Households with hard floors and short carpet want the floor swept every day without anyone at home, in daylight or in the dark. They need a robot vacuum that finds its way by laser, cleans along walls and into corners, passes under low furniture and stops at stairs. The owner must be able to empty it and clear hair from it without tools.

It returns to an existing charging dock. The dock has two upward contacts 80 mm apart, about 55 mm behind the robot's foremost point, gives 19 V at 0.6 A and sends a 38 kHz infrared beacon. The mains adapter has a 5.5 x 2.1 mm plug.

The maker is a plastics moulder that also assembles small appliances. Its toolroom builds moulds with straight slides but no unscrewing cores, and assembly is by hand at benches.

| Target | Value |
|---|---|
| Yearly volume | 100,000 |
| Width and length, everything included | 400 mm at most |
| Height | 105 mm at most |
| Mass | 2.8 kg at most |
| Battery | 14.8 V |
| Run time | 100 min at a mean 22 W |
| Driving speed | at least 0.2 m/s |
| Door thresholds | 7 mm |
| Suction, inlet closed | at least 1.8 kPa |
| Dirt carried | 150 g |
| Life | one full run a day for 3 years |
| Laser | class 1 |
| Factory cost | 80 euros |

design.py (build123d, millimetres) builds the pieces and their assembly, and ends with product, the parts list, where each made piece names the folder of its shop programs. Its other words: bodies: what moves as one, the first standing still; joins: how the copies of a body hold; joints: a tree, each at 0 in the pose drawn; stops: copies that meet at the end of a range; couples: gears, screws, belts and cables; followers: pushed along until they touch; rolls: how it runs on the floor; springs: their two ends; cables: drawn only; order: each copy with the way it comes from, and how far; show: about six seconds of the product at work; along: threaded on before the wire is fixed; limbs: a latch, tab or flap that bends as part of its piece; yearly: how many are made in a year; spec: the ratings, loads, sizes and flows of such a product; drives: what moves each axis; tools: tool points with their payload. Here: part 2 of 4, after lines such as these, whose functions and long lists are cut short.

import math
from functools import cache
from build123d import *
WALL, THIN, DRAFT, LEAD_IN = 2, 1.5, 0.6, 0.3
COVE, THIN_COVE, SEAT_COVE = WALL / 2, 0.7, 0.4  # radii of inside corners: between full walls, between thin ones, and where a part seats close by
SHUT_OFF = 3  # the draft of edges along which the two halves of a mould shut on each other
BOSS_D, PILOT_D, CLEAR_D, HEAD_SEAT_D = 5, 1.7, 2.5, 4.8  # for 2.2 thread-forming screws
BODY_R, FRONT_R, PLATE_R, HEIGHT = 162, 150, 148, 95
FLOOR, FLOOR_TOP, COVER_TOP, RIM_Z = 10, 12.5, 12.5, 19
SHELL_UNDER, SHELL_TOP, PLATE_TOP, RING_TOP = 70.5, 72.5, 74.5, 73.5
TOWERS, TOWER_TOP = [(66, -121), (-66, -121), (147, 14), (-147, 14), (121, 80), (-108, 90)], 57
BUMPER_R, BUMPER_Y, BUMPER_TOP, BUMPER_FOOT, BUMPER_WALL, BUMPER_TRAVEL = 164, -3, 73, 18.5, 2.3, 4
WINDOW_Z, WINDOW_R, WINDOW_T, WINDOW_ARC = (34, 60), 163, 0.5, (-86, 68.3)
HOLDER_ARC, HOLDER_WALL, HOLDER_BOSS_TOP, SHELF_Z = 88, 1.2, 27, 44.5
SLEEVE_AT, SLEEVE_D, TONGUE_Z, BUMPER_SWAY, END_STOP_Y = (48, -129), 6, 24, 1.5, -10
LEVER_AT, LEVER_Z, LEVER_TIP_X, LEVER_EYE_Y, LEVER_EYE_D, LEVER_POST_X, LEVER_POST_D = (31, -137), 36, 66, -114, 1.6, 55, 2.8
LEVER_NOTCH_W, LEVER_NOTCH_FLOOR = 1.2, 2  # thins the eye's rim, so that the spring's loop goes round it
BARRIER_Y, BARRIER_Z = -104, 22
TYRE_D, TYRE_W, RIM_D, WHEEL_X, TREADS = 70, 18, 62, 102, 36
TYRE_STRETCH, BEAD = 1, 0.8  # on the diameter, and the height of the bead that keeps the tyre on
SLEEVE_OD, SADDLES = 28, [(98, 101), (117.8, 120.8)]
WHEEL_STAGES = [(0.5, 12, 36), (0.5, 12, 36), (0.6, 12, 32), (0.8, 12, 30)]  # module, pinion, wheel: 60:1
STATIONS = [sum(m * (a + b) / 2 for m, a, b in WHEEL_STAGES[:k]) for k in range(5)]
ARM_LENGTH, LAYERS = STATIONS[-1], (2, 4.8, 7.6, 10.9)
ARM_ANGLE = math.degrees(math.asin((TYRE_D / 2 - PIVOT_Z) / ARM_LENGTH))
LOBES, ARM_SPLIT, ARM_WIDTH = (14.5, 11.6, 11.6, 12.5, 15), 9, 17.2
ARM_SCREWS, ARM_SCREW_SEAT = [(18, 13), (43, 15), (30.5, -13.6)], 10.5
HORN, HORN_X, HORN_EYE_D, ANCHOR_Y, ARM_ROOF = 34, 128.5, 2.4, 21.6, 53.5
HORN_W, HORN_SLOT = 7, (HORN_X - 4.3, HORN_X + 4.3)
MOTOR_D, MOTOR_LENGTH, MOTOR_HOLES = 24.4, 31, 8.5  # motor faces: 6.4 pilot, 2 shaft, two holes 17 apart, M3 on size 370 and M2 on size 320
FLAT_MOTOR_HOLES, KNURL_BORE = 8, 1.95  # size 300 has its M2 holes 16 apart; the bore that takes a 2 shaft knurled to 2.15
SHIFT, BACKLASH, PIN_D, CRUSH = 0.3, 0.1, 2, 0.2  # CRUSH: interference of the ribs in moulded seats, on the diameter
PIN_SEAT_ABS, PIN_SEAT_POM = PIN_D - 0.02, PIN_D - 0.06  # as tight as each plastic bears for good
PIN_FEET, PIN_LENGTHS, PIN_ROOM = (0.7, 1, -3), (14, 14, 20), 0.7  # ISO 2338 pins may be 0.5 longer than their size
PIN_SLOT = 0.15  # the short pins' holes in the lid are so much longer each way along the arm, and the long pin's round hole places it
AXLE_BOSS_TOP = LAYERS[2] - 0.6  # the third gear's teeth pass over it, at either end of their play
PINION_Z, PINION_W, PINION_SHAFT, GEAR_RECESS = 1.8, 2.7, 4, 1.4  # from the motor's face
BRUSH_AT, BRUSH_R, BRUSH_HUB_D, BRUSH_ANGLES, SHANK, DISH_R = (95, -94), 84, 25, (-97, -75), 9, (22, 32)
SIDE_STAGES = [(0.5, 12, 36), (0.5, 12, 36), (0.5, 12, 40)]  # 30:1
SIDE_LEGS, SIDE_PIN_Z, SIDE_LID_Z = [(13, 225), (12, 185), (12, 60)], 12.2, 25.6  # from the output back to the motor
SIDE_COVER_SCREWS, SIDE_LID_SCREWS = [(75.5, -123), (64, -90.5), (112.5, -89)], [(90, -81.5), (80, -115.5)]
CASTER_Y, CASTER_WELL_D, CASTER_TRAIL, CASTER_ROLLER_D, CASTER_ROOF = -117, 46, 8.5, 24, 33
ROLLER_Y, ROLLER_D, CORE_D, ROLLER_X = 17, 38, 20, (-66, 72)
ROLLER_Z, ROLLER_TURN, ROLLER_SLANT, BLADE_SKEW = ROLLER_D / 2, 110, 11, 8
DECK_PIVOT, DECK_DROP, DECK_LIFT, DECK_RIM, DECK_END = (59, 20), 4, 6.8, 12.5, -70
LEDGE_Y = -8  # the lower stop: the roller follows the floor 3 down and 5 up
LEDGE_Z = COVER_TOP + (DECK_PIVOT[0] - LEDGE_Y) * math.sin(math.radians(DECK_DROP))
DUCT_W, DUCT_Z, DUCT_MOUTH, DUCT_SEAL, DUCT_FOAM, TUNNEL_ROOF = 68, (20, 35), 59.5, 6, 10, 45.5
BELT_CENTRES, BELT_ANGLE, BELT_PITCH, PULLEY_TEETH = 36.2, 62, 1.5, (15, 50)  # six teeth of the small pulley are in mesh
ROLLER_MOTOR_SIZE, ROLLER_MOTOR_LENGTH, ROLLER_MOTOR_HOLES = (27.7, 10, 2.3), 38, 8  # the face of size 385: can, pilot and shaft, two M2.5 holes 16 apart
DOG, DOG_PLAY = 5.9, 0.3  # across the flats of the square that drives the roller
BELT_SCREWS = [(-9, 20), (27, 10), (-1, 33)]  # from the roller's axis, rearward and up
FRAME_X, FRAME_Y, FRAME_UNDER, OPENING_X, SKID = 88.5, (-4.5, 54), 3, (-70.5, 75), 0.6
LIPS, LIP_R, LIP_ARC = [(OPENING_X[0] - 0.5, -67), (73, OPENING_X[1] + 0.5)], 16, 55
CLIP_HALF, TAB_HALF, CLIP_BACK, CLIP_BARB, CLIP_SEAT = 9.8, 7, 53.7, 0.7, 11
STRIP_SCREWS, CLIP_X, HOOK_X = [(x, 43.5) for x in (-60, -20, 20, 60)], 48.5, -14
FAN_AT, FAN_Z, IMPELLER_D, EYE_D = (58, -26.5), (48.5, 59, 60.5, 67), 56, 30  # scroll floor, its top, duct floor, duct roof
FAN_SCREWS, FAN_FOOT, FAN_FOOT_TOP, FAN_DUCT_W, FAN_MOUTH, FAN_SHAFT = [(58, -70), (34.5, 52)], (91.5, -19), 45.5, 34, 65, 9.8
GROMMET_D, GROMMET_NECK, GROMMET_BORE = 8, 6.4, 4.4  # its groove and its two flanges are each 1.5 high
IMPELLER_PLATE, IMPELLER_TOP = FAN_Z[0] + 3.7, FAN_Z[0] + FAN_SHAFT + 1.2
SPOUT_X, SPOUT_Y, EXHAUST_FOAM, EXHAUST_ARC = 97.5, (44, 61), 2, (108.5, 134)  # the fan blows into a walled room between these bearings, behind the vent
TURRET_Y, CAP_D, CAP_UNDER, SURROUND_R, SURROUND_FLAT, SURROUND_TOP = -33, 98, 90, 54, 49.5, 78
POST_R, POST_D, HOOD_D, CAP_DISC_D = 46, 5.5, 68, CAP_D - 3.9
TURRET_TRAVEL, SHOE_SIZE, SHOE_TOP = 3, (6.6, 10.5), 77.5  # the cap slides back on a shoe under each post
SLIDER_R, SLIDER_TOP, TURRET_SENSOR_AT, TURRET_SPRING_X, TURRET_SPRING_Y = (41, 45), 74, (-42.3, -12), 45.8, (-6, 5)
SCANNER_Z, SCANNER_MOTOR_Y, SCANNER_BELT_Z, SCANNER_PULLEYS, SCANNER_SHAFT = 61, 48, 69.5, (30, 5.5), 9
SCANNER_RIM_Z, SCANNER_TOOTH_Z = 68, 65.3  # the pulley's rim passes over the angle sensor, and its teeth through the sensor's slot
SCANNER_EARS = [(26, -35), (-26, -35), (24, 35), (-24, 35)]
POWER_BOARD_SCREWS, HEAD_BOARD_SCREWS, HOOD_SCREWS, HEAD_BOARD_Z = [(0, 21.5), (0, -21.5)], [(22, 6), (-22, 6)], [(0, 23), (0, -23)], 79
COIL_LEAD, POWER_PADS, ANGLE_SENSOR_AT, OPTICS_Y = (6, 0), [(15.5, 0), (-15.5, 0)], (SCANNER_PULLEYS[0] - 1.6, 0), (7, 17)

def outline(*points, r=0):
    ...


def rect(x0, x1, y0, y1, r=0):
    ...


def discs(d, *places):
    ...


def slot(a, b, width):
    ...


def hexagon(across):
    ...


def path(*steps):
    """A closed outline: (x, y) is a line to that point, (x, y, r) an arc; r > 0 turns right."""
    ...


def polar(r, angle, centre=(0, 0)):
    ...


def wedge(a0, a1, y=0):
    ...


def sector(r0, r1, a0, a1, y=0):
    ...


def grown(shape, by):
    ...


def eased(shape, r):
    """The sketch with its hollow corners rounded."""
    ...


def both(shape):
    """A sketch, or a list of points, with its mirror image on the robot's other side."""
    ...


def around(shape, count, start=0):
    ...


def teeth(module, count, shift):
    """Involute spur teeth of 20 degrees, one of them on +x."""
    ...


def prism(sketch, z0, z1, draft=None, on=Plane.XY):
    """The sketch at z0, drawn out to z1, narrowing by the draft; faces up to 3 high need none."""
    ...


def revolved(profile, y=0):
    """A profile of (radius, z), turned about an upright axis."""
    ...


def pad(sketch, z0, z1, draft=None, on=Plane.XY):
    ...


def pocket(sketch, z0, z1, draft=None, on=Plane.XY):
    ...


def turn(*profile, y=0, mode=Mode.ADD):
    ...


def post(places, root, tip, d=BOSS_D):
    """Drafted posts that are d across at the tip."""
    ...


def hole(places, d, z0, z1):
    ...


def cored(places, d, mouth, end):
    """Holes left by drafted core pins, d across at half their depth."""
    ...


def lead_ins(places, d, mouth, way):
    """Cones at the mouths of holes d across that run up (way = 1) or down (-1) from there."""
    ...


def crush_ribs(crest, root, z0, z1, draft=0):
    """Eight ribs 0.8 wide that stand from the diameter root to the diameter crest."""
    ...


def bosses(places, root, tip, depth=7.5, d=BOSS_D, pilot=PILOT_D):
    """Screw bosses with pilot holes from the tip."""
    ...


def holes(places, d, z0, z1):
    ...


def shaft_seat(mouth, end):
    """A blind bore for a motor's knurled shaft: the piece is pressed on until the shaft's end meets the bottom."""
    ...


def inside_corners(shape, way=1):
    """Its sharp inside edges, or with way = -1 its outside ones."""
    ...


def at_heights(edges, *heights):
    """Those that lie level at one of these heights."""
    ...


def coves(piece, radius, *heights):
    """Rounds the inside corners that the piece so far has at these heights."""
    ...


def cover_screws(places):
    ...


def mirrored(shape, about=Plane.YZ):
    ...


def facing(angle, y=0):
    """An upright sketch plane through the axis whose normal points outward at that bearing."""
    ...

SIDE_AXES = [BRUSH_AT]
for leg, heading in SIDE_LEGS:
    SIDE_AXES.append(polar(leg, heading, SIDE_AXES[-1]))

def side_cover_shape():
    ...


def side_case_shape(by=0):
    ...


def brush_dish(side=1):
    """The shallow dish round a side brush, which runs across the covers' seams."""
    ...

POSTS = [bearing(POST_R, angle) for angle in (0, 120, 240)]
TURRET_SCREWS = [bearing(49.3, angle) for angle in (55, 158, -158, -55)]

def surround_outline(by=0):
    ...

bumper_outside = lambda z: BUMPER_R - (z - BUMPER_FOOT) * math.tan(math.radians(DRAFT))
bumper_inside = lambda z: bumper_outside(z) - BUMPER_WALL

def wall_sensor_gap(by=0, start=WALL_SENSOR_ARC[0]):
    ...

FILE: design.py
def make_wall_sensor_housing():
    """The recessed, grooved face at the bumper's left end and the facet that leads into it, turned so that it faces -y."""
    on, whole = facing(0), wall_sensor_gap(0, WINDOW_ARC[1] + 0.1)
    seam, recess = whole.bounding_box().min.X, wall_sensor_gap(-1.4).bounding_box().min.X
    with BuildPart() as piece:
        pad(whole, BUMPER_R, 154.5, on=on)
        add(revolved(outline((0, 20), (bumper_outside(20), 20), (bumper_outside(70), 70), (0, 70))), mode=Mode.INTERSECT)
        pocket(outline((seam - 1, -157.8), (recess - 4, -156.8), (recess - 2, -154), (seam - 1, -154)), 20, 70, 0)
        pocket(wall_sensor_gap(-1.4), BUMPER_R, 157.5, 3, on)
        facet = prism(outline((seam, -160.2), (recess + 3, -158.6), (recess + 3, -BUMPER_R), (seam, -BUMPER_R)), 20, 70, 0)
        add(facet & prism(rect(seam - 1, 0, WINDOW_Z[0] - 0.1, WINDOW_Z[1] - 1.4), BUMPER_R, 157.5, 3.5, on), mode=Mode.SUBTRACT)
        for z in (41, 51):
            pocket(slot((-14, z), (12.5, z), 3.4), 157.6, 156.3, 10, on)
            pocket(discs(3.1, (12.5, z)), 158, 154, 0, on)
    return piece.part


def make_sleeve():
    with BuildPart() as piece:
        turn((CLEAR_D / 2, 0), (SLEEVE_D / 2, 0), (SLEEVE_D / 2, 2.4), (7, 2.4), (7, 3.7), (CLEAR_D / 2, 3.7))
    return piece.part


LEVER_TIP_R = bumper_inside(LEVER_Z + 3) - HOLDER_WALL - 2.53
LEVER_TIP = (LEVER_TIP_X - LEVER_AT[0], BUMPER_Y - math.sqrt(LEVER_TIP_R ** 2 - LEVER_TIP_X ** 2) - LEVER_AT[1])


@cache
def make_left_lever():
    eye, flag = LEVER_EYE_Y - LEVER_AT[1], BARRIER_Y - LEVER_AT[1]
    with BuildPart() as piece:
        pad(discs(9) + slot((0, 0), LEVER_TIP, 3.6) + discs(5, LEVER_TIP, (0, eye)) + rect(-1.8, 1.8, 0, flag + 0.7) - discs(4.8) - discs(LEVER_EYE_D, (0, eye)), 0, 3)
        pad(rect(-1.8, 1.8, flag - 0.7, flag + 0.7), 0, -8)
        pocket(rect(0, 3, eye - LEVER_NOTCH_W / 2, eye + LEVER_NOTCH_W / 2), 3, LEVER_NOTCH_FLOOR)
    return piece.part


def make_right_lever():
    return mirrored(make_left_lever())


# ---------------------------------------------------------------- turret and scanner, about their own axis

def shoes(by=0, travel=0):
    """The oblong under each post; with a travel, the slot that it runs in, which is wider by twice by."""
    width, length = SHOE_SIZE
    half = (length - width) / 2 - by
    return Sketch([slot((x, y - half), (x, y + half + travel), width + 2 * by).face() for x, y in POSTS])


def turret_flag(by=0, travel=0):
    x, y = TURRET_SENSOR_AT
    return rect(x - 0.7 - by, x + 0.7 + by, y - 1.4 - by, y + 2 + travel + by)


def make_turret_surround():
    hole_r, slots = HOOD_D / 2 + 1.2, shoes(0.2, TURRET_TRAVEL)
    with BuildPart() as piece:
        pad(surround_outline(), SHELL_TOP, SURROUND_TOP, 2)
        fillet(piece.edges().group_by(Axis.Z)[-1], 1.2)
        turn((0, 70), (hole_r - 0.1, 70), (hole_r, 74.8), (47, SURROUND_TOP), (47, 80), (0, 80), mode=Mode.SUBTRACT)
        add(revolved(outline((hole_r + 1.7, 72), (hole_r + 1.8, SLIDER_TOP), (47.3, 76.3), (60, 76.3), (60, 72))) & prism(surround_outline(-1.8), 72, 77, 2), mode=Mode.SUBTRACT)
        coves(piece, THIN_COVE, 76.3)
        pad(grown(slots, 1.1) & surround_outline(-1.6), SLIDER_TOP + 0.25, SURROUND_TOP, 0)  # the slots' collars also hold the slider down
        pocket(slots, SLIDER_TOP, 80)
        bosses(TURRET_SCREWS, SURROUND_TOP - 1, SHELL_TOP, 4.5, 4.8)
        pad(both(rect(TURRET_SPRING_X - 1.4, SURROUND_FLAT - 1, TURRET_SPRING_Y[1], TURRET_SPRING_Y[1] + THIN)), 76.4, SHELL_TOP)  # the springs' seats
    return piece.part


def make_turret_slider():
    """The cap stands on its three shoes. Furniture that is too low pushes it back, and its flag leaves the light barrier on the power board."""
    middle, side = (0, -TURRET_TRAVEL / 2), TURRET_SPRING_X - 1.8
    with BuildPart() as piece:
        pad(((discs(2 * SLIDER_R[1], middle) - discs(2 * SLIDER_R[0], middle)) & rect(-side, side, -60, 60)) + shoes(), SHELL_TOP, SLIDER_TOP)
        pad(shoes(), SLIDER_TOP, SHOE_TOP)
        pad(both(rect(side - 1, TURRET_SPRING_X + 1.4, TURRET_SPRING_Y[0] - WALL, TURRET_SPRING_Y[0])), SHELL_TOP, 74.9)  # the springs' seats
        pad(turret_flag(), SHELL_TOP, SCANNER_Z + 3.9)
        holes(POSTS, CLEAR_D, SHELL_TOP, SHOE_TOP)
        holes(POSTS, HEAD_SEAT_D, SHELL_TOP, SHOE_TOP - WALL)
    return piece.part


def make_turret_cap():
    r = CAP_D / 2
    with BuildPart() as piece:
        turn((r, CAP_UNDER), (r - 0.1, HEIGHT - 1), (r - 1.1, HEIGHT, -1), (r - 1.8, HEIGHT), (r - 1.8, HEIGHT - 0.5), (0, HEIGHT - 0.5), (0, HEIGHT - 2.3), (r - 1.9, HEIGHT - 2.3), (r - 1.8, CAP_UNDER))
        bosses(POSTS, HEIGHT - 2, SHOE_TOP, 13, POST_D - 0.1)
    return piece.part


def make_cap_disc():
    with BuildPart() as piece:
        pad(discs(CAP_DISC_D), 0, 0.5)
    return piece.part


def make_scanner_base():
    top, motor = SCANNER_Z + THIN, (0, SCANNER_MOTOR_Y)
    plate = discs(69) + slot((0, 0), motor, 28) + rect(-48, 0, -17, 9, 2)
    for ear in SCANNER_EARS:
        plate += slot((0, 0), ear, 8)
    with BuildPart() as piece:
        pad(plate, SCANNER_Z, top)
        turn((0, top), (11.5, top), (11.4, 66), (9.95, 66), (9.88, 72.6), (9.5, 73), (0, 73))  # seat of a 6804 bearing's bore
        add(crush_ribs(20 + CRUSH, 19, 66, 72))
        pocket(discs(17), SCANNER_Z, 71.5)
        add(post(POWER_BOARD_SCREWS, SCANNER_Z, SCANNER_Z - 5))
        for at in (ANGLE_SENSOR_AT, TURRET_SENSOR_AT):  # room for the light barriers' solder joints
            pocket(rect(-3.9, 3.9, -2.5, 2.5, 1).translate(at), SCANNER_Z, top)
        add([cored(POWER_BOARD_SCREWS, PILOT_D, top, SCANNER_Z - 5), hole(SCANNER_EARS, CLEAR_D, SCANNER_Z, top), hole([(0, 0)], 3.05, 70, 73), hole([COIL_LEAD], 2, 70, 73), hole(POWER_PADS, 6, SCANNER_Z, top), hole([motor], 6.5, SCANNER_Z, top),
             hole([(s * FLAT_MOTOR_HOLES, SCANNER_MOTOR_Y) for s in (1, -1)], 2.2, SCANNER_Z, top)], mode=Mode.SUBTRACT)
    return piece.part


def groove(r):
    """The round groove in which the 1.5 cord lies with its middle at r."""
    return revolved(slot((r + 0.05, SCANNER_BELT_Z), (r + 5, SCANNER_BELT_Z), 1.6))


def make_scanner_rotor():
    r = SCANNER_PULLEYS[0]
    with BuildPart() as piece:
        turn((16.2, 66.4), (16.5, 66), (17.7, 66), (17.85, 73), (r - 2.3, 73), (r - 2.2, SCANNER_RIM_Z), (r + 0.4, SCANNER_RIM_Z), (r + 0.5, 73), (HOOD_D / 2, 73), (HOOD_D / 2, 74.5),
             (15.6, 74.5), (15.5, 78.2), (2, 78.2), (2, 76.7), (13.9, 76.7), (14, 73), (16.08, 73))  # seat of a 6804 bearing
        fillet(inside_corners(piece.part).filter_by(lambda edge: abs(edge.radius - 16) > 0.2), THIN_COVE)  # all but the bearing's shoulder
        add(crush_ribs(32 - CRUSH, 33, 73, 67))
        add(groove(r), mode=Mode.SUBTRACT)
        pad(around(sector(r - 2.2, r - 1, -6, 6), 15) - wedge(0, 7), SCANNER_RIM_Z, SCANNER_TOOTH_Z, 1)  # the slotted ring that counts the angle; its half tooth is the index
        add(post(HEAD_BOARD_SCREWS, 74, HEAD_BOARD_Z))
        add(cored(HEAD_BOARD_SCREWS, PILOT_D, HEAD_BOARD_Z, 73), mode=Mode.SUBTRACT)
        holes(HOOD_SCREWS, CLEAR_D, 73, 74.5)
        holes([COIL_LEAD], 3, 76, 79)
    return piece.part


LENSES = [(-15, 84), (13, 84)]


def make_scanner_hood():
    r = HOOD_D / 2
    with BuildPart() as piece:
        turn((r, 74.5), (r - 0.2, 88.5), (r - 2.2, 90.5, -2), (0, 90.5), (0, 89), (r - 2.2, 89), (r - 1.7, 88.5, 0.5), (r - THIN, 74.5))
        bosses(HOOD_SCREWS, 89.5, 74.5)
        pocket(discs(7, *LENSES), r + 1, r - 9, DRAFT, facing(180))
    return piece.part


def make_scanner_pulley():
    r = SCANNER_PULLEYS[1]
    with BuildPart() as piece:
        turn((0, 64), (2.4, 64), (2.5, 67.8), (r + 0.5, 67.8), (r + 0.5, 71.2), (0, 71.2))
        shaft_seat(64, SCANNER_Z + SCANNER_SHAFT)
        add(groove(r), mode=Mode.SUBTRACT)
    return piece.part


# ---------------------------------------------------------------- gears

def cluster(first, second, wheel_w, pinion_w, recess=0):
    """The wheel of one stage under the pinion of the next; a recess in the wheel leaves room for a longer seat of the pin."""
    bore, top = PIN_D + 0.12, wheel_w + pinion_w
    with BuildPart() as piece:
        pad(teeth(first[0], first[2], -SHIFT), 0, wheel_w)
        pad(teeth(second[0], second[1], SHIFT), wheel_w, top, 0)
        if recess:
            holes([(0, 0)], 4.7, 0, recess)
        add([hole([(0, 0)], bore, 0, top), lead_ins([(0, 0)], bore, recess, 1), lead_ins([(0, 0)], bore, top, -1)], mode=Mode.SUBTRACT)
    return piece.part


def make_motor_pinion():
    with BuildPart() as piece:
        pad(teeth(*WHEEL_STAGES[0][:2], SHIFT), 0, PINION_W)
        shaft_seat(0, PINION_SHAFT - PINION_Z)
    return piece.part


def make_first_gear():
    return cluster(*WHEEL_STAGES[0:2], 2.5, 3, GEAR_RECESS)


def make_second_gear():
    return cluster(*WHEEL_STAGES[1:3], 2.5, 3.5)


def make_third_gear():
    return cluster(*WHEEL_STAGES[2:4], 3, 4)


def make_axle_gear():
    with BuildPart() as piece:
        pad(teeth(WHEEL_STAGES[3][0], WHEEL_STAGES[3][2], -SHIFT), 0, 4, 0)
        turn((0, -3.4), (3.4, -3.4), (3.4, -3), (4.4, -2.6), (4.5, 0), (0, 0))
        pocket(discs(18) - discs(9), 4, 2.4)
        add([hole([(0, 0)], AXLE_END_D - 0.06, -3.4, 4), lead_ins([(0, 0)], AXLE_END_D - 0.06, -3.4, 1)], mode=Mode.SUBTRACT)
    return piece.part


def make_brush_gear():
    """The side drive's last wheel, with its hollow journal and the square shank that the brush snaps on."""
    square = rect(-SHANK / 2, SHANK / 2, -SHANK / 2, SHANK / 2, 1.5)
    with BuildPart() as piece:
        pad(teeth(SIDE_STAGES[2][0], SIDE_STAGES[2][2], -SHIFT), 16.5, 19.5)
        turn((0, 11.4), (6, 11.4), (6, 16.5), (0, 16.5))
        turn((0, 19.5), (2.1, 19.5), (2, SIDE_LID_Z - 0.2), (1.5, SIDE_LID_Z - 0.2), (1.5, SIDE_LID_Z + 1.3), (0, SIDE_LID_Z + 1.3))
        pad(square, 11.4, 10.8)
        pad(grown(square, -0.5), 10.8, 9.2)
        for z0, z1, draft in ((8.7, 9.2, 45), (8.7, 5.2, 0), (5.2, 4.7, 45)):  # ramps at both ends let the brush on and off
            pad(square, z0, z1, draft)
        pocket(discs(5.6), 4.7, 17.5)
    return piece.part


# ---------------------------------------------------------------- wheel arm: x along it from the pivot, z outboard

def arm_shape(by=0, first=0):
    shape = discs(2 * (LOBES[4] + by), (ARM_LENGTH, 0))
    for s, r in zip(STATIONS[first:4], LOBES[first:4]):
        shape += discs(2 * (r + by), (s, 0))
    return shape


def arm_lugs():
    return [slot((s, 0), (s, t), 5.6) for s, t in ARM_SCREWS]


PINS = [(s, 0) for s in STATIONS[1:4]]
HORN_AT = polar(HORN, 90 - ARM_ANGLE)


@cache
def make_left_gear_case():
    axle, tops = [(ARM_LENGTH, 0)], [z - 0.2 for z in (LAYERS[0] + GEAR_RECESS, *LAYERS[1:3])]
    with BuildPart() as piece:
        pad(arm_shape() + arm_lugs(), ARM_SPLIT, 0)
        pad(slot((0, 0), HORN_AT, HORN_W) + outline((0, 0), HORN_AT, polar(3.4, 165, HORN_AT), (-11, 8)), ARM_SPLIT - 3, ARM_SPLIT)  # horn for the spring
        pocket(eased(arm_shape(-THIN), COVE), ARM_SPLIT, THIN)
        pad(discs(SLEEVE_OD) - discs(MOTOR_D + 0.2), 0, -24, 0.8)
        add([prism(discs(14.8, *axle), 0.5, -7), prism(discs(14.8, *axle), 0.5, AXLE_BOSS_TOP)] + [post([pin], 1, z, 4.2) for pin, z in zip(PINS, tops)])
        add(post(PINS[2:], 0.5, PIN_FEET[2] - 1.2, 4.4))
        coves(piece, THIN_COVE, THIN, ARM_SPLIT - 3)
        fillet(at_heights(inside_corners(piece.part), 0).filter_by(lambda edge: edge.radius < MOTOR_D / 2 + 1), THIN_COVE - 0.1)  # round the bosses, and behind the motor's chamfer
        add([cored(axle, 11.2, -7, -2), cored(axle, 11.2, 7.5, 2.5), cored(axle, 9.4, -2, 2.5),  # seats of two 685 bearings
             hole([(0, 0)], 6.5, 0, THIN), hole([(0, MOTOR_HOLES), (0, -MOTOR_HOLES)], 3.2, 0, THIN), *[lead_ins([pin], PIN_D, z, -1) for pin, z in zip(PINS, tops)],
             *[hole([pin], PIN_SEAT_ABS, foot, foot + 3.5) + prism(discs(PIN_D, pin), foot + 3.5, ARM_SPLIT, -0.5) for pin, foot in zip(PINS, PIN_FEET)],
             cored(ARM_SCREWS, PILOT_D, ARM_SPLIT, 1.2), hole([HORN_AT], HORN_EYE_D, 0, ARM_SPLIT)], mode=Mode.SUBTRACT)
        add([crush_ribs(11 - CRUSH, 12, z0, z1, 0.5).translate((*axle[0], 0)) for z0, z1 in ((-2, -6.2), (2.5, 6.7))])
    return piece.part


@cache
def make_left_gear_lid():
    with BuildPart() as piece:
        pad(discs(2 * LOBES[0]) + arm_lugs(), ARM_SPLIT, ARM_SCREW_SEAT)
        pad(arm_shape(first=1), ARM_SPLIT, ARM_WIDTH, 1)
        pocket(eased(arm_shape(-THIN, 1), COVE), ARM_SPLIT, ARM_WIDTH - 1.9, 1)
        coves(piece, THIN_COVE, ARM_WIDTH - 1.9)
        pad(sector(LOBES[0] - THIN - 1.3, LOBES[0] - THIN - 0.1, -170, -10), ARM_SPLIT, ARM_SPLIT - THIN, 10)  # its pilot in the case
        for (s, _), tip, foot, length, play in zip(PINS, (7.7, 11, 14.8), PIN_FEET, PIN_LENGTHS, (PIN_SLOT, PIN_SLOT, 0)):  # the long pin's hole goes through, and the hood's wall stands 0.7 behind it
            seat = lambda width: slot((s - play, 0), (s + play, 0), width) if play else discs(width, (s, 0))
            add(post([(s, 0)], ARM_WIDTH - 1, tip, 4.2))
            pocket(seat(PIN_D + 0.05), tip, foot + length + PIN_ROOM, 0)
            pocket(seat(PIN_D + 0.05 + 2 * LEAD_IN), tip, tip + 1.5 * LEAD_IN, 45)
        holes(ARM_SCREWS, CLEAR_D, ARM_SPLIT, ARM_SCREW_SEAT)
    return piece.part


def make_right_gear_case():
    return mirrored(make_left_gear_case(), Plane.XZ)


def make_right_gear_lid():
    return mirrored(make_left_gear_lid(), Plane.XZ)


def rim_keys():
    return around(rect(RIM_D / 2 - 1, RIM_D / 2 + 1.1, -1.5, 1.5), 12, 5)


def rim_bead():
    """Square toward the robot, so that the tyre can't walk off, and ramped on the side that the tyre comes from."""
    r, middle = RIM_D / 2, TYRE_W / 2
    return revolved(outline((r - 1, middle - 1.5), (r + BEAD - 0.05, middle - 1.5), (r + BEAD, middle), (r - 1, middle + 2 + BEAD)))


def make_wheel_hub():
    with BuildPart() as piece:
        add([prism(discs(RIM_D) + rim_keys(), TYRE_W / 2, end) for end in (0, TYRE_W - 0.5)] + [rim_bead()])
        turn((RIM_D / 2 - 0.6, TYRE_W - 0.5), (RIM_D / 2 + 1.4, TYRE_W - 0.5), (RIM_D / 2 + 1.4, TYRE_W - 2.5), mode=Mode.SUBTRACT)  # lead-in for the tyre
        pocket(discs(RIM_D - 3.8), TYRE_W, 1.8)
        pad(around(rect(4, RIM_D / 2 - 1.5, -0.6, 0.6), 6, 30), 1.5, 10)
        turn((0, 1), (6, 1), (5.9, 4.5), (4.6, 5), (4.5, 11), (3.4, 11.5), (3.4, 12), (0, 12))
        pad(discs(19.4) - discs(16.4), 1.5, 16)  # dust lip round the bearing boss
        coves(piece, THIN_COVE, 1.8)
        pocket(hexagon(8.05), 0, 2.5)
        add(cored([(0, 0)], 5.12, 0, 12), mode=Mode.SUBTRACT)
    return piece.part


def make_tyre():
    with BuildPart() as piece:
        pad(discs(TYRE_D) - around(rect(TYRE_D / 2 - 1.3, TYRE_D, -1, 1), TREADS, 180 / TREADS), 0, TYRE_W, 0)
        pocket(discs(RIM_D - TYRE_STRETCH) + rim_keys(), 0, TYRE_W, 0)
        add(rim_bead(), mode=Mode.SUBTRACT)
    return piece.part


AXLE_D, AXLE_SEAT, AXLE_LENGTH, AXLE_HEAD = 5.005, 23.7, 31.4, 3  # ground to 5 k5 for the bearings
AXLE_END_D = 4.6  # its knurl passes through them


def stepped_shank(d, seat, end_d, length):
    """(radius, z) from the tip of the thinner end, which is knurled, up to the head."""
    return [(0, -length), (end_d / 2 - 0.3, -length), (end_d / 2, 0.3 - length), (end_d / 2, -seat), (d / 2, 0.3 - seat), (d / 2, 0)]


def make_axle():
    with BuildPart() as piece:
        pad(hexagon(8), 0, AXLE_HEAD)
        turn(*stepped_shank(AXLE_D, AXLE_SEAT, AXLE_END_D, AXLE_LENGTH), (0, 0))
    return piece.part


# ---------------------------------------------------------------- side brush drives and brushes

SIDE_WHEEL_Z = (22.3, 25.1)  # the upper faces of the idler and the reducer

SIDE_MOTOR_SCREWS = [polar(s * MOTOR_HOLES, SIDE_LEGS[2][1] + 90, SIDE_AXES[3]) for s in (1, -1)]


@cache
def make_left_side_base():
    with BuildPart() as piece:
        pad(side_cover_shape() - discs(9, TOWERS[0]), FLOOR, COVER_TOP)
        pad(eased(side_case_shape(), COVE), COVER_TOP, SIDE_LID_Z, 0.9)
        add(prism(eased(side_case_shape(-1.3) - discs(5, *SIDE_LID_SCREWS), COVE), COVER_TOP, SIDE_LID_Z, -0.9), mode=Mode.SUBTRACT)
        add(post([BRUSH_AT], FLOOR_TOP, 16.3, 15.4))
        for pin, top in zip(SIDE_AXES[1:3], (16.6, 19.4)):
            add(post([pin], FLOOR_TOP, top, 4.2))
            add([hole([pin], PIN_SEAT_POM, SIDE_PIN_Z, top), lead_ins([pin], PIN_D, top, -1)], mode=Mode.SUBTRACT)
        coves(piece, THIN_COVE, COVER_TOP)
        add([brush_dish(), hole([BRUSH_AT], BRUSH_HUB_D + 2, FLOOR, FLOOR + 1.2), cored([BRUSH_AT], 12.25, FLOOR, 17),
             cored(SIDE_LID_SCREWS, PILOT_D, SIDE_LID_Z, FLOOR + THIN)], mode=Mode.SUBTRACT)
        cover_screws(SIDE_COVER_SCREWS)
    return piece.part


@cache
def make_left_side_lid():
    top = SIDE_LID_Z + THIN
    with BuildPart() as piece:
        pad(side_case_shape(-0.2), SIDE_LID_Z, top)
        pilot = side_case_shape(-1.25) - side_case_shape(-2.35) - discs(21, SIDE_AXES[2]) - discs(7, *SIDE_MOTOR_SCREWS) - discs(10, *SIDE_LID_SCREWS)
        pad(Sketch([arc for arc in pilot.faces() if arc.area > 6]), SIDE_LID_Z, SIDE_LID_Z - 1.2)  # sets the motor's mesh
        for pin, face in zip(SIDE_AXES[1:3], SIDE_WHEEL_Z):  # the holes go through, so a pin's length doesn't matter
            tip = face - GEAR_RECESS + 0.2
            add(post([pin], SIDE_LID_Z + 0.5, tip, 4))
            add([hole([pin], PIN_D + 0.05, tip, top), lead_ins([pin], PIN_D + 0.05, tip, 1)], mode=Mode.SUBTRACT)
        add([hole([BRUSH_AT], 3.15, 20, top), lead_ins([BRUSH_AT], 3.15, SIDE_LID_Z, 1), hole([SIDE_AXES[3]], 6.5, SIDE_LID_Z, top),
             hole(SIDE_MOTOR_SCREWS, 2.2, SIDE_LID_Z, top), hole(SIDE_LID_SCREWS, CLEAR_D, SIDE_LID_Z, top)], mode=Mode.SUBTRACT)
    return piece.part


def make_right_side_base():
    return mirrored(make_left_side_base())


def make_right_side_lid():
    return mirrored(make_left_side_lid())


TUFT_Z, TUFT_ROOT, TUFT_SLEEVE, TUFT_D = 6.3, 19, 28, 2.8


def make_brush_hub(drilled=True):
    r, flat = BRUSH_HUB_D / 2, SHANK / 2 + 0.05
    with BuildPart() as piece:
        turn((0, 3), (8, 3), (r, TUFT_Z, -5), (r - 0.1, 10.8), (r - 1.6, 10.8), (r - 1.7, TUFT_Z + 0.5), (7.6, 4.6, 4), (0, 4.6))
        pad(around(rect(r - 1.2, TUFT_SLEEVE, -2.8, 2.8), 3), TUFT_Z - 2, TUFT_Z + 2, 0)
        # Four snap fingers, each over a slot that frees its barb, and four corners that take the torque
        pad(around(rect(flat, flat + 1.1, -1.7, 1.7), 4), 4.5, 10.7)
        for k in range(4):
            pad(outline((flat + 0.3, 9.1), (flat - 0.4, 9.1), (flat - 0.4, 9.5), (flat + 0.3, 10.7)), -1.35, 1.35, 0, Plane.XZ.rotated((0, 0, 90 * k)))
        pad(around(rect(2.8, flat + 1.4, 2.8, flat + 1.4), 4) - rect(-flat, flat, -flat, flat, 1.4), 4.5, 7.5)
        pocket(around(rect(flat - 1.4, flat, -2.4, 2.4), 4), 3, 4.6)
        pocket(around(rect(TUFT_ROOT - 1.2, TUFT_ROOT + 0.6, -1.5, 1.5), 3), TUFT_Z + 2, TUFT_Z - 1.45, 0)  # glue wells at the tufts' roots
        for k in range(3 * drilled):
            pocket(discs(TUFT_D, (0, TUFT_Z)), TUFT_ROOT, TUFT_SLEEVE, 0, Plane.YZ.rotated((0, 0, 120 * k)))
    return piece.part


def make_bristle_tuft():
    length = BRUSH_R - TUFT_SLEEVE
    with BuildPart() as piece:
        pad(discs(TUFT_D - 0.1, (0, TUFT_Z)), TUFT_ROOT, TUFT_SLEEVE + 1.6, 0, Plane.YZ)
        for count, spread, start, end in ((6, 7.5, TUFT_Z - 0.8, 0.5), (7, 6.8, TUFT_Z, 1.3), (4, 4.5, TUFT_Z + 0.8, 2.1)):
            tips = [(length - k % 3, spread * (2 * k / (count - 1) - 1)) for k in range(count)]
            points = [(0.8, -1.6)]
            for (x, y), following in zip(tips, tips[1:] + [None]):
                points += [(x, y - 0.55), (x, y + 0.55)] + ([(length * 0.3, (y + following[1]) * 0.22)] if following else [])
            slope = math.degrees(math.asin((start - end) / length))
            pad(outline(*points, (0.8, 1.6)), -0.45, 0.45, 0, Plane((TUFT_SLEEVE, 0, start), x_dir=(math.cos(math.radians(slope)), 0, -math.sin(math.radians(slope))), z_dir=(math.sin(math.radians(slope)), 0, math.cos(math.radians(slope)))))
    return piece.part


# ---------------------------------------------------------------- caster

CASTER_TOP, STEM_D, STEM_SEAT, STEM_END_D, STEM_LENGTH = 27, 4, 9.1, 3.6, 16
STEM_PROFILE = stepped_shank(STEM_D, STEM_SEAT, STEM_END_D, STEM_LENGTH) + [(3.5, 0), (3.5, 1.1), (3.1, 1.5), (0, 1.5)]


def caster_pocket(by=0):
    return rect(-10.9 - by, 10.9 + by, -30, CASTER_ROLLER_D / 2 - CASTER_TRAIL + 0.8 + by)


def make_caster_cup():
    r = CASTER_WELL_D / 2 - 1.2
    with BuildPart() as piece:
        turn((0, 5.5), (10, 5.5), (r - 0.15, 17, -11.7), (r, CASTER_TOP), (0, CASTER_TOP))
        hollow = revolved(path((0, 7.3), (10, 7.3), (r - 1.95, 17, -9.9), (r - 1.8, CASTER_TOP), (0, CASTER_TOP)))
        add(hollow - prism(caster_pocket(2.6) + rect(-15, 15, -CASTER_TRAIL - 3.2, -CASTER_TRAIL + 3.2), 5, CASTER_TOP + 1), mode=Mode.SUBTRACT)
        pocket(caster_pocket(), 5, CASTER_TOP - WALL)
        add(post([(0, 0)], CASTER_TOP - 1, CASTER_ROOF - 0.05, 8))
        coves(piece, THIN_COVE, CASTER_TOP - WALL, CASTER_TOP)
        holes([(0, 0)], STEM_END_D - 0.05, CASTER_TOP - WALL, CASTER_ROOF)
        # The roller's pin snaps up past a throat, and pulls out again for cleaning
        pocket(discs(2.5, (-CASTER_TRAIL, CASTER_ROLLER_D / 2)), -13.2, 13.2, 0, Plane.YZ)
        pocket(rect(-13.2, 13.2, -CASTER_TRAIL - 1.1, -CASTER_TRAIL + 1.1), CASTER_ROLLER_D / 2 - 0.5, 5, -5)
    return piece.part


def make_caster_roller():
    r = CASTER_ROLLER_D / 2
    with BuildPart() as piece:
        turn((1.42, -10.5), (3, -10.5), (3.15, -1), (r - 3.7, -1), (r - 3.55, -9.8), (r - 2.6, -9.8), (r - 2.6, 9.8, -19.77), (r - 3.55, 9.8), (r - 3.7, 1), (3.15, 1), (3, 10.5), (1.42, 10.5), (1.3, 0))
    return piece.part


def make_caster_stem():
    with BuildPart() as piece:
        turn(*STEM_PROFILE)
    return piece.part


# ---------------------------------------------------------------- brush deck

ROLLER_AT, CHAMBER_R = (ROLLER_Y, ROLLER_Z), ROLLER_D / 2 + 1
BELT_MOTOR = polar(BELT_CENTRES, BELT_ANGLE)
LEDGES = [(DECK_END + 2, HOOK_X - 10), (HOOK_X + 10, 74)]
BELT_LUGS = [(ROLLER_Y + y, ROLLER_Z + z) for y, z in BELT_SCREWS[:2]]


def arch(r, bottom, rear=1):
    """A half round over the roller's axis, on legs that spread by the draft; with rear = -1 the rear one leans in."""
    spread = (ROLLER_Z - bottom) * math.tan(math.radians(1))
    return path((ROLLER_Y - r - spread, bottom), (ROLLER_Y + r + rear * spread, bottom), (ROLLER_Y + r, ROLLER_Z), (ROLLER_Y, ROLLER_Z + r, -r), (ROLLER_Y - r, ROLLER_Z, -r))


def duct_bore():
    return prism(rect(-DUCT_W / 2, DUCT_W / 2, *DUCT_Z, 2), -DUCT_MOUTH, -ROLLER_Y - 6, on=Plane.XZ)


def clip_seats():
    """The room above the ledges that the frame's barbs lie on."""
    return prism(both(rect(CLIP_X - CLIP_HALF - 1.5, CLIP_X + CLIP_HALF + 1.5, CLIP_BACK + 0.2, CLIP_BACK + 3)), CLIP_SEAT, DECK_PIVOT[1] + 1, -SHUT_OFF)


def make_deck():
    y, z = DECK_PIVOT
    with BuildPart() as piece:
        add(prism(arch(CHAMBER_R + THIN, DECK_RIM, -1), DECK_END, 78, 0, Plane.YZ) & prism(rect(DECK_END - 5, 76.5, -20, 70), DECK_RIM, 45))
        pad(rect(75, 86.5, ROLLER_Y - 9, ROLLER_Y + 9), DECK_RIM, ROLLER_Z + 8.6)  # pocket of the bearing cap
        ledge = outline((LEDGE_Y, LEDGE_Z), (-4.9, LEDGE_Z), (-4.75, DECK_RIM), (-4, DECK_RIM), (-4, LEDGE_Z + WALL), (LEDGE_Y, LEDGE_Z + WALL))
        add([prism(ledge, x0, x1, 0, Plane.YZ) for x0, x1 in LEDGES])  # its lower stop
        pad(rect(HOOK_X - 8, HOOK_X + 8, LEDGE_Y, -4), DECK_RIM, DECK_RIM + WALL)  # eye for the frame's hook
        # Duct, the bars that carry the clips' ledges, and the arms that carry the pivots
        pad(rect(-DUCT_W / 2 - THIN, DUCT_W / 2 + THIN, ROLLER_Y, DUCT_MOUTH), z, DUCT_Z[1] + THIN)
        pad(rect(-DUCT_W / 2 - THIN, DUCT_W / 2 + THIN, ROLLER_Y, DUCT_MOUTH), z, z - THIN)
        add([prism(rect(-DUCT_W / 2 - DUCT_SEAL, DUCT_W / 2 + DUCT_SEAL, DUCT_MOUTH - 1.8, DUCT_MOUTH), z, end, 0.5) for end in (DUCT_Z[0] - DUCT_SEAL, DUCT_Z[1] + DUCT_SEAL)])
        beside = lambda a, b, y0, y1: both(rect(CLIP_X + a, CLIP_X + b, y0, y1) + rect(CLIP_X - b, CLIP_X - a, y0, y1))
        cheek, end = (CLIP_HALF + 1.3, CLIP_HALF + 3.5), CLIP_BACK + 2.2
        bars = beside(*cheek, 36, end) + both(rect(CLIP_X + cheek[0], -DECK_END, 36, FRAME_Y[1] - 0.5) - rect(CLIP_X + cheek[1], -DECK_END - WALL, 30, FRAME_Y[1] - 2.5))
        add([prism(bars, z, DECK_RIM), prism(beside(cheek[0] + 0.15, cheek[1] - 0.15, 51, end - 0.15), DECK_RIM, CLIP_SEAT - 2.5)])
        pad(beside(TAB_HALF + 0.4, cheek[0] + 0.5, CLIP_BACK + 0.2, end - 0.3), CLIP_SEAT - 2.4, CLIP_SEAT)
        add(clip_seats(), mode=Mode.SUBTRACT)
        add([prism(both(rect(-DECK_END - WALL, -DECK_END, 36, y + 3)), z, z + s * 3) for s in (1, -1)])
        add([prism(discs(5, DECK_PIVOT), s * 69, s * 76, 0, Plane.YZ) for s in (1, -1)])
        pad(discs(7, DECK_PIVOT) & rect(0, 70, z - 3, z + 3), 69, 71.7, 0, Plane.YZ)
        pad(discs(7, DECK_PIVOT) & rect(0, 70, z - 3, z + 3), -69, -71.7, 0, Plane.YZ)
        for ly, lz in BELT_LUGS:
            pad(discs(5.4, (ly, lz)) + outline((ly - 2.7, lz), (ly - 2.9, z), (ly + 2.9, z), (ly + 2.7, lz)), DECK_END, DECK_END + 8, 0, Plane.YZ)
        add(prism(arch(CHAMBER_R, DECK_RIM - 1), DECK_END, 78, 0, Plane.YZ) & prism(rect(DECK_END + WALL, 74.5, -20, 70), DECK_RIM - 1, 45), mode=Mode.SUBTRACT)
        add([duct_bore(), prism(rect(76.3, 84.9, ROLLER_Y - 7.2, ROLLER_Y + 7.2), DECK_RIM, ROLLER_Z + 7), prism(arch(5, DECK_RIM - 1), 73, 78, 0, Plane.YZ),
             prism(arch(10, DECK_RIM - 1), DECK_END - 1, DECK_END + 4, 0, Plane.YZ), prism(discs(PILOT_D, *BELT_LUGS), DECK_END, DECK_END + 7, 0, Plane.YZ),
             prism(rect(HOOK_X - 5.5, HOOK_X + 5.5, -6.3, -4.6), DECK_RIM, DECK_RIM + WALL)], mode=Mode.SUBTRACT)
        fillet(inside_corners(piece.part).filter_by(lambda edge: edge.length > 40 and edge.center().Y < DUCT_MOUTH - 1), THIN_COVE)  # along the ledges, the duct and the chamber's ends
    return piece.part


def belt_shape(big, small):
    """The outline round the roller's pulley and the motor's, at these radii."""
    lean = math.degrees(math.acos((big - small) / BELT_CENTRES))
    sides = [polar(big, BELT_ANGLE + lean), polar(small, BELT_ANGLE + lean, BELT_MOTOR), polar(small, BELT_ANGLE - lean, BELT_MOTOR), polar(big, BELT_ANGLE - lean)]
    return path((*sides[0], big), sides[1], (*polar(small, BELT_ANGLE, BELT_MOTOR), small), (*sides[2], small), sides[3], (*polar(big, BELT_ANGLE + 180), big))


def belt_case_shape():
    shape = belt_shape(14.1, 13)
    for lug in BELT_SCREWS:
        shape += slot(lug, polar(lug[0] * math.cos(math.radians(BELT_ANGLE)) + lug[1] * math.sin(math.radians(BELT_ANGLE)), BELT_ANGLE), 6)
    return shape


BELT_MOTOR_SCREWS = [polar(s * ROLLER_MOTOR_HOLES, BELT_ANGLE + 90, BELT_MOTOR) for s in (1, -1)]


def make_belt_case():  # z = 0 is the deck's end face, and the case lies below it
    with BuildPart() as piece:
        pad(belt_case_shape(), -12, 0)
        pocket(belt_shape(12.8, 11.7), -12, -WALL)
        add([prism(discs(19.6), 0, 2.5), prism(discs(19.6), -1, -3.5)])
        add([cored([(0, 0)], 16.2, -3.5, 1.5), hole([(0, 0)], 13, 0, 3),  # seat of a 688 bearing
             cored(BELT_SCREWS[:2], CLEAR_D, -12, 0), cored(BELT_SCREWS[2:], PILOT_D, -12, -3)], mode=Mode.SUBTRACT)
        add(crush_ribs(16 - CRUSH, 17, -2.7, 1.5))
        for at, width in zip([BELT_MOTOR, *BELT_MOTOR_SCREWS], (ROLLER_MOTOR_SIZE[1] + 0.1, 2.7, 2.7)):  # the motor slides in these to tension the belt
            pocket(slot(polar(-0.4, BELT_ANGLE, at), polar(0.4, BELT_ANGLE, at), width), -WALL, 0)
    return piece.part


def make_belt_cover():
    with BuildPart() as piece:
        pad(belt_case_shape(), -12, -13.8)
        pad(discs(8), -13.8, -16.6)
        holes([(0, 0)], 4.15, -12, -15.6)  # 0.8 deeper than the pulley's journal, whose tip carries the stub of its gate
        holes(BELT_SCREWS, CLEAR_D, -12, -14)
    return piece.part


pulley_r = lambda count: count * BELT_PITCH / math.tau - 0.25


def toothed(count):
    """A pulley for an S1.5M belt, whose round teeth are 0.98 wide and 0.57 high."""
    r = pulley_r(count)
    space = path((r + 0.2, -0.62), (r + 0.2, 0.62), (r - 0.14, 0.5), (r - 0.62, 0, -0.5), (r - 0.14, -0.5, -0.5))
    return discs(2 * r) - around(space, count)


def dog_shape(by=0):
    half = DOG / 2 + by
    return rect(-half, half, -half, half, 0.8).rotate(Axis.Z, 45)


def make_roller_pulley():
    with BuildPart() as piece:
        pad(toothed(PULLEY_TEETH[1]), -5.5, -11, 0)
        pocket(discs(18.5) - discs(7), -11, -7.5)
        turn((0, -14.8), (1.7, -14.8), (2, -14.5), (2, -11.8), (3.5, -11.8), (3.5, -5.5), (5, -5.5), (5, -3.5), (4.01, -3.5), (4.01, 1.5), (3.9, 3.5), (0, 3.5))
        # The dog is crowned: it bears on its middle wherever the roller's end float puts it, and lets the roller swing down and off
        add([prism(dog_shape(), 6, 3.5, ROLLER_SLANT), prism(dog_shape(), 6, 8, 1), prism(dog_shape(-0.04), 8, 10, ROLLER_SLANT)])
        pocket(discs(2.6), 10, -9)
    return piece.part


# The roller lies along its own z, from the driven end.
ROLLER_LENGTH = ROLLER_X[1] - ROLLER_X[0]
BLADE_LENGTH, BLADE_T, BLADE_FOOT = 66, 1.5, 9.4


def blade_planes():
    """Two blades a side, skewed so that they form a V; a plane's x runs along the blade and its y outward."""
    planes = []
    for turn_by in (0, 180):
        for side in (1, -1):
            along = Vector(-side * math.sin(math.radians(BLADE_SKEW)), 0, math.cos(math.radians(BLADE_SKEW)))
            plane = Plane((0, 0, ROLLER_LENGTH / 2 + side * (BLADE_LENGTH / 2 + 1.8)), x_dir=along, z_dir=along.cross(Vector(0, 1, 0)))
            planes.append(Plane(Rot(0, 0, turn_by) * plane.location))
    return planes


def make_roller_core():
    r, half = CORE_D / 2, BLADE_LENGTH / 2
    with BuildPart() as piece:
        turn((0, 0), (r + 2, 0), (r + 2, 1.2), (r, 1.2), (r, ROLLER_LENGTH), (8.45, ROLLER_LENGTH), (8.45, ROLLER_LENGTH - 6), (7.2, 2), (5.9, 2), (5.8, 9), (0, 9))
        for plane in blade_planes():
            upright = Plane(plane.origin, x_dir=plane.x_dir, z_dir=plane.y_dir)
            add(prism(rect(-half - 1, half + 1, -2, 2), 6, 12, on=upright) - prism(discs(2 * r - 1), 0, ROLLER_LENGTH, 0))
            pocket(rect(-half - 0.1, half + 0.1, -BLADE_T / 2 - 0.03, BLADE_T / 2 + 0.03), BLADE_FOOT, 12.4, 0, upright)
        pocket(dog_shape(DOG_PLAY / 2 + 0.03), 0, 9.5)
        pocket(dog_shape(DOG_PLAY / 2 + 0.53), 0, 0.6, 45)
    return piece.part


def blade_shape():
    half, r = BLADE_LENGTH / 2, ROLLER_D / 2 - 0.1
    end = math.sqrt(r ** 2 - (half * math.sin(math.radians(BLADE_SKEW)) + BLADE_T / 2) ** 2)
    return path((-half, BLADE_FOOT), (half, BLADE_FOOT), (half, end), (-half, end, -(half ** 2 + (r - end) ** 2) / (2 * (r - end))))


def make_blade():
    with BuildPart() as piece:
        pad(blade_shape(), -BLADE_T / 2, BLADE_T / 2)
    return piece.part


def make_bristle_row():
    count, r = 31, CORE_D / 2
    with BuildPart() as piece:
        tufts = []
        for k in range(count):
            angle, z = 54 * abs(2 * k / (count - 1) - 1) - 27, 5 + (ROLLER_LENGTH - 10) * k / (count - 1)
            on = Plane((0, 0, z), x_dir=(0, 0, 1), z_dir=(*polar(1, angle), 0))
            tufts += [prism(rect(-2.4, 2.4, -1.6, 1.6), r - 0.5, r + 1, 0, on), prism(hexagon(2.3), r + 0.9, ROLLER_D / 2 - 0.15, -4, on)]
        add(tufts)
        pocket(discs(CORE_D), 0, ROLLER_LENGTH, 0)
    return piece.part


def make_roller_plug():
    with BuildPart() as piece:
        turn((0, 11.5), (1.7, 11.5), (1.96, 11.2), (2.04, 4.2), (3, 4.2), (3.05, 1.5), (12, 1.5), (12, 0), (8.4, 0), (8.34, -5), (8, -5.5), (6.9, -5.5), (6.8, -0.3), (1.4, -0.3), (1.3, 2.8), (0, 2.8))
        coves(piece, THIN_COVE, -0.3, 1.5)
        add(crush_ribs(17, 16, 0, -4.5))
    return piece.part


def make_bearing_cap():
    with BuildPart() as piece:
        pad(rect(-6.9, 6.9, -6.9, 6.9, 1), 0, 8.1)
        pocket(rect(-5.4, 5.4, -5.4, 5.4, 0.5) - discs(7.2), 8.1, THIN)
        holes([(0, 0)], 4.3, 0, 9)
    return piece.part


STRIP_WALL_Y, STRIP_PINCH = (37, 38.4), 0.85  # the strip, 1 thick, is pinched down to its spacers
STRIP_SECTION = [(46.5, 0), (33.2, 0), (29.1, -4.3), (28.4, -3.6), (32.8, 1), (46.5, 1)]


def frame_section(by=0):
    front, rear = FRAME_Y
    return outline((front + by, DECK_RIM + by), (front + by + 0.1, 7.5 + by * 0.6), (4 + by * 0.3, FRAME_UNDER + by), (47 - by * 0.3, FRAME_UNDER + by), (rear - by - 0.1, 6.5 + by * 0.6), (rear - by, DECK_RIM + by))


def clip_section():
    """A U that rises from the frame's floor and comes down again behind it, where a finger presses its free end."""
    root, top = CLIP_BACK - 5, 20.5
    return path((root, 4.6), (root + 0.2, top), (CLIP_BACK - 0.15, top, 2.33), (CLIP_BACK, 8.3), (CLIP_BACK - THIN, 8.3), (CLIP_BACK - THIN - 0.15, top), (root + THIN + 0.2, top, -0.83), (root + THIN, 4.8))


def clip_bands():
    return prism(both(rect(CLIP_X - CLIP_HALF - 0.45, CLIP_X + CLIP_HALF + 0.45, 40, 60)), 0, 24, SHUT_OFF)


def clip_barbs():
    return both(rect(CLIP_X - CLIP_HALF, CLIP_X + CLIP_HALF, CLIP_BACK - 1, CLIP_BACK + 0.2 + CLIP_BARB) - rect(CLIP_X - TAB_HALF - 0.4, CLIP_X + TAB_HALF + 0.4, 0, 60))


def clip_recesses(front):
    """The upper part of the recesses in which the clips stand."""
    return prism(both(rect(CLIP_X - 15, CLIP_X + 15, front, 60)), 6.7, 20, -SHUT_OFF)


def make_roller_frame():
    top = DECK_RIM
    with BuildPart() as piece:
        add(prism(frame_section(), -90, 90, 0, Plane.YZ) & prism(rect(-FRAME_X, FRAME_X, -10, 60), top, 2))
        add(prism(frame_section(1.6), -90, 90, 0, Plane.YZ) & prism(rect(1.6 - FRAME_X, FRAME_X - 1.6, -10, 60), top + 1, 2), mode=Mode.SUBTRACT)
        pad(rect(0.5 - FRAME_X, FRAME_X - 0.5, 4, 47) - rect(*OPENING_X, 0, 50), FRAME_UNDER, FRAME_UNDER - SKID, 30)  # the skids at its ends
        pocket(rect(*OPENING_X, 0, 33.5), 2, 9, -DRAFT)  # suction opening
        lip = sector(LIP_R - 1.4, LIP_R, -LIP_ARC, LIP_ARC).translate(ROLLER_AT)  # curved lips under the roller's ends
        add([prism(lip, x0, x1, 0, Plane.YZ) for x0, x1 in LIPS])
        pocket(both(rect(CLIP_X - 15, CLIP_X + 15, CLIP_BACK - 5 + THIN, 56)), 2, top + 1, 0)
        add(clip_recesses(CLIP_BACK - 3), mode=Mode.SUBTRACT)
        pad(rect(78, 83, ROLLER_Y - 1, ROLLER_Y + 1), 4, ROLLER_Z - 7)  # carries the bearing cap
        # Walls that close the suction chamber's ends, under the deck's
        pad(rect(OPENING_X[1] + 0.03, 76.5, -3.5, STRIP_WALL_Y[1]), 4, top - 0.1)
        add(prism(rect(-72, OPENING_X[0] - 0.03, -3.5, STRIP_WALL_Y[1]), 4, top - 0.1) - prism(discs(29.2, ROLLER_AT), -80, -60, 0, Plane.YZ))
        # Two clips at the rear, whose barbs let go when the tab is pressed 1.7 forward, and a hook at the front, which then pulls out over its ramp
        add(prism(clip_section(), -90, 90, 0, Plane.YZ) & clip_bands())
        for x in (CLIP_X, -CLIP_X):
            pad(rect(x - TAB_HALF, x + TAB_HALF, CLIP_BACK - THIN, CLIP_BACK), 8.3, 5.8)
            pad(rect(x - TAB_HALF, x + TAB_HALF, CLIP_BACK - THIN, CLIP_BACK + 1.6, 0.7), 5.8, 7.4)
        barb = outline((CLIP_BACK - 1, CLIP_SEAT + 0.05), (CLIP_BACK + 1, CLIP_SEAT + 0.05), (CLIP_BACK + 1, CLIP_SEAT + 0.5), (CLIP_BACK - 1, CLIP_SEAT + 5.5))
        add(prism(barb, -90, 90, 0, Plane.YZ) & prism(clip_barbs(), 0, 20, 0) & clip_bands())
        pad(outline((-3.5, 7.5), (-5.8, 9.5), (-5.9, top + 1.65), (-6.8, top + 2.55), (-6.8, top + 2.9), (-5.5, top + 5.3), (-4.8, top + 5.3), (-4.7, top), (-3.5, top)), HOOK_X - 5, HOOK_X + 5, 0, Plane.YZ)
        holes(STRIP_SCREWS, CLEAR_D, 2, 6)
        holes(STRIP_SCREWS, HEAD_SEAT_D, 2, FRAME_UNDER + 0.6)
    return piece.part


def make_floor_strip():
    """Its lip reaches the floor behind the roller, and leads the dirt up into the duct."""
    with BuildPart() as piece:
        pad(outline(*STRIP_SECTION), -66.5, 74.5, 0, Plane.YZ)
        holes(STRIP_SCREWS, 4.4, -1, 2)
    return piece.part


def make_strip_bar():
    with BuildPart() as piece:
        pad(rect(-70.3, 74.8, STRIP_WALL_Y[0], 46.5), 0, THIN)
        pad(rect(-70.3, 74.8, *STRIP_WALL_Y), THIN, 6.9)  # closes the suction chamber's rear
        add([post(STRIP_SCREWS, 1, 6), hole(STRIP_SCREWS, 4.2, 0, -STRIP_PINCH)])
        add(cored(STRIP_SCREWS, PILOT_D, -STRIP_PINCH, 6), mode=Mode.SUBTRACT)
    return piece.part


def felt_pad_shape():
    return rect(-5, 5, -4.5, 4.5, 0.6)


def felt_washer_shape():
    return discs(16) - discs(8)


def duct_gasket_shape():
    return rect(-DUCT_W / 2 - DUCT_SEAL, DUCT_W / 2 + DUCT_SEAL, DUCT_Z[0] - DUCT_SEAL, DUCT_Z[1] + DUCT_SEAL, 3) - rect(-DUCT_W / 2, DUCT_W / 2, *DUCT_Z, 2)


def fan_gasket_shape():
    return rect(-FAN_DUCT_W / 2 - 3.1, FAN_DUCT_W / 2 + 3.1, FAN_Z[2] - 3.1, FAN_Z[3] + 3.1, 2) - rect(-FAN_DUCT_W / 2, FAN_DUCT_W / 2, FAN_Z[2], FAN_Z[3], 0.6)


def exhaust_gasket_shape():
    front, rear = SPOUT_Y
    return rect(front - 2.7, rear + 2.4, FAN_Z[0] - 1.5, SHELL_UNDER + 0.3, 1) - rect(front, rear, FAN_Z[0] + THIN, FAN_Z[1], 0.6)


def die_cut(shape, thickness):
    with BuildPart() as piece:
        pad(shape, 0, thickness, 0)
    return piece.part


def make_felt_pad():
    return die_cut(felt_pad_shape(), 1)


def make_felt_washer():
    return die_cut(felt_washer_shape(), 1.5)


def make_duct_gasket():
    return die_cut(duct_gasket_shape(), DUCT_FOAM)


def make_fan_gasket():
    return die_cut(fan_gasket_shape(), 3)


def make_exhaust_gasket():
    return die_cut(exhaust_gasket_shape(), EXHAUST_FOAM)


# ---------------------------------------------------------------- fan, about its own axis

on_fan = lambda places: [(x - FAN_AT[0], y - FAN_AT[1]) for x, y in places]
FAN_END, SPOUT, CHANNEL_X = FAN_MOUTH - FAN_AT[1], [y - FAN_AT[1] for y in SPOUT_Y], SPOUT_X - THIN - FAN_AT[0]
JACKET_R = MOTOR_D / 2 + 1.4


def scroll_shape(by=0):
    """A volute of quarter circles that opens into the exhaust channel, which turns out toward the vent."""
    rear, run, fall = SPOUT[1], 21 - by, 7.3 - 0.9 * by  # of the last arc, up to the tongue
    return path((CHANNEL_X + by, 0), (1, -37 - by, 37 + by), (-33.5 - by, -2.5, 34.5 + by), (-1.5, 29.5 + by, 32 + by), (run - 1.5, 29.5 + by - fall, (run ** 2 + fall ** 2) / (2 * fall)),
                (19.5 - by, rear - 12), (31.5, rear + by, 12 + by), (CHANNEL_X + by, rear + by))


def spout_shape():
    return rect(CHANNEL_X - 2, CHANNEL_X + 4, *SPOUT)


def make_fan_scroll():
    floor, top = FAN_Z[:2]
    foot, seat = on_fan([FAN_FOOT]), FAN_FOOT_TOP + THIN
    with BuildPart() as piece:
        pad(scroll_shape(THIN), top, floor)
        pocket(eased(scroll_shape(), COVE / 2), top, floor + THIN)
        coves(piece, THIN_COVE, floor + THIN)
        pocket(spout_shape(), top, floor + THIN, SHUT_OFF)
        # The impeller's back vanes draw cooling air up this jacket, along the motor and through the slots
        pad(discs(2 * JACKET_R + 2.6), floor, floor - 14.5)
        coves(piece, THIN_COVE, floor)
        pocket(discs(2 * JACKET_R), floor, floor - 14.5, -DRAFT)
        pocket(around(sector(MOTOR_D / 2 + 0.1, JACKET_R - 0.1, -22, 22), 6), floor, floor + THIN)
        add([hole(foot, GROMMET_D - 1, floor, seat), post(foot, seat, seat - 5, GROMMET_BORE)])  # the peg that stands in the third grommet
        add([cored(foot, 2, seat - 5, seat), hole([(0, 0)], 6.5, floor, top), hole([(MOTOR_HOLES, 0), (-MOTOR_HOLES, 0)], 2.2, floor, top)], mode=Mode.SUBTRACT)
    return piece.part


def intake_shape(by=0, past=0):
    half = FAN_DUCT_W / 2 + by
    return discs(2 * half) + rect(-half, half, 0, FAN_END + past)


def make_fan_cover():
    front, rear = on_fan(FAN_SCREWS)
    ears = slot(front, (0, -30), 10) + slot(rear, (-12, rear[1]), 10)
    with BuildPart() as piece:
        pad(scroll_shape(THIN) + ears + intake_shape(THIN), FAN_Z[1], FAN_Z[2])
        pad(scroll_shape(-0.1) - scroll_shape(-0.9) - spout_shape(), FAN_Z[1], FAN_Z[1] - 0.8)  # the tongue that locates it for welding
        pad(intake_shape(THIN) - intake_shape(0, 1), FAN_Z[2], FAN_Z[3])
        fillet(at_heights(inside_corners(piece.part), FAN_Z[2]).filter_by(lambda edge: edge.distance_to((0, 0, FAN_Z[2])) < FAN_DUCT_W / 2 + 0.5), THIN_COVE)  # in the duct
        pad(rect(CHANNEL_X, CHANNEL_X + THIN, SPOUT[0] - 2.7, SPOUT[1] + THIN), FAN_Z[2], SHELL_UNDER - 1.2)  # backs the exhaust gasket
        holes([(0, 0)], EYE_D, FAN_Z[1], FAN_Z[2])
        holes([front, rear], GROMMET_NECK, FAN_Z[1], FAN_Z[2])
    return piece.part


def make_duct_lid():
    with BuildPart() as piece:
        pad(intake_shape(THIN), FAN_Z[3], FAN_Z[3] + 1.4)
        pad(intake_shape(-0.2, -4) - intake_shape(-1.3, 1), FAN_Z[3], FAN_Z[3] - 1)  # the tongue that locates it for welding
    return piece.part


def make_impeller():
    """Glass-filled, so that it stays flat at speed."""
    r, foot, plate = IMPELLER_D / 2, FAN_Z[0] + THIN + 0.8, IMPELLER_PLATE
    with BuildSketch() as vane:  # swept back from the anticlockwise turn
        SlotArc(Edge.make_three_point_arc(polar(14.5, -3), polar(20.8, -31), polar(r - 0.8, -54)), 1.3)
    with BuildPart() as piece:
        turn((0, foot), (2.6, foot), (3, plate), (r, plate), (r, plate + 1.2), (3, plate + 1.2), (2.4, IMPELLER_TOP), (0, IMPELLER_TOP))
        pad(around(vane.sketch, 9), plate + 1, FAN_Z[1] - 0.6)
        pad(around(rect(JACKET_R, r - 0.3, -0.5, 0.5), 9), plate, foot)
        shaft_seat(foot, FAN_Z[0] + FAN_SHAFT)
    return piece.part
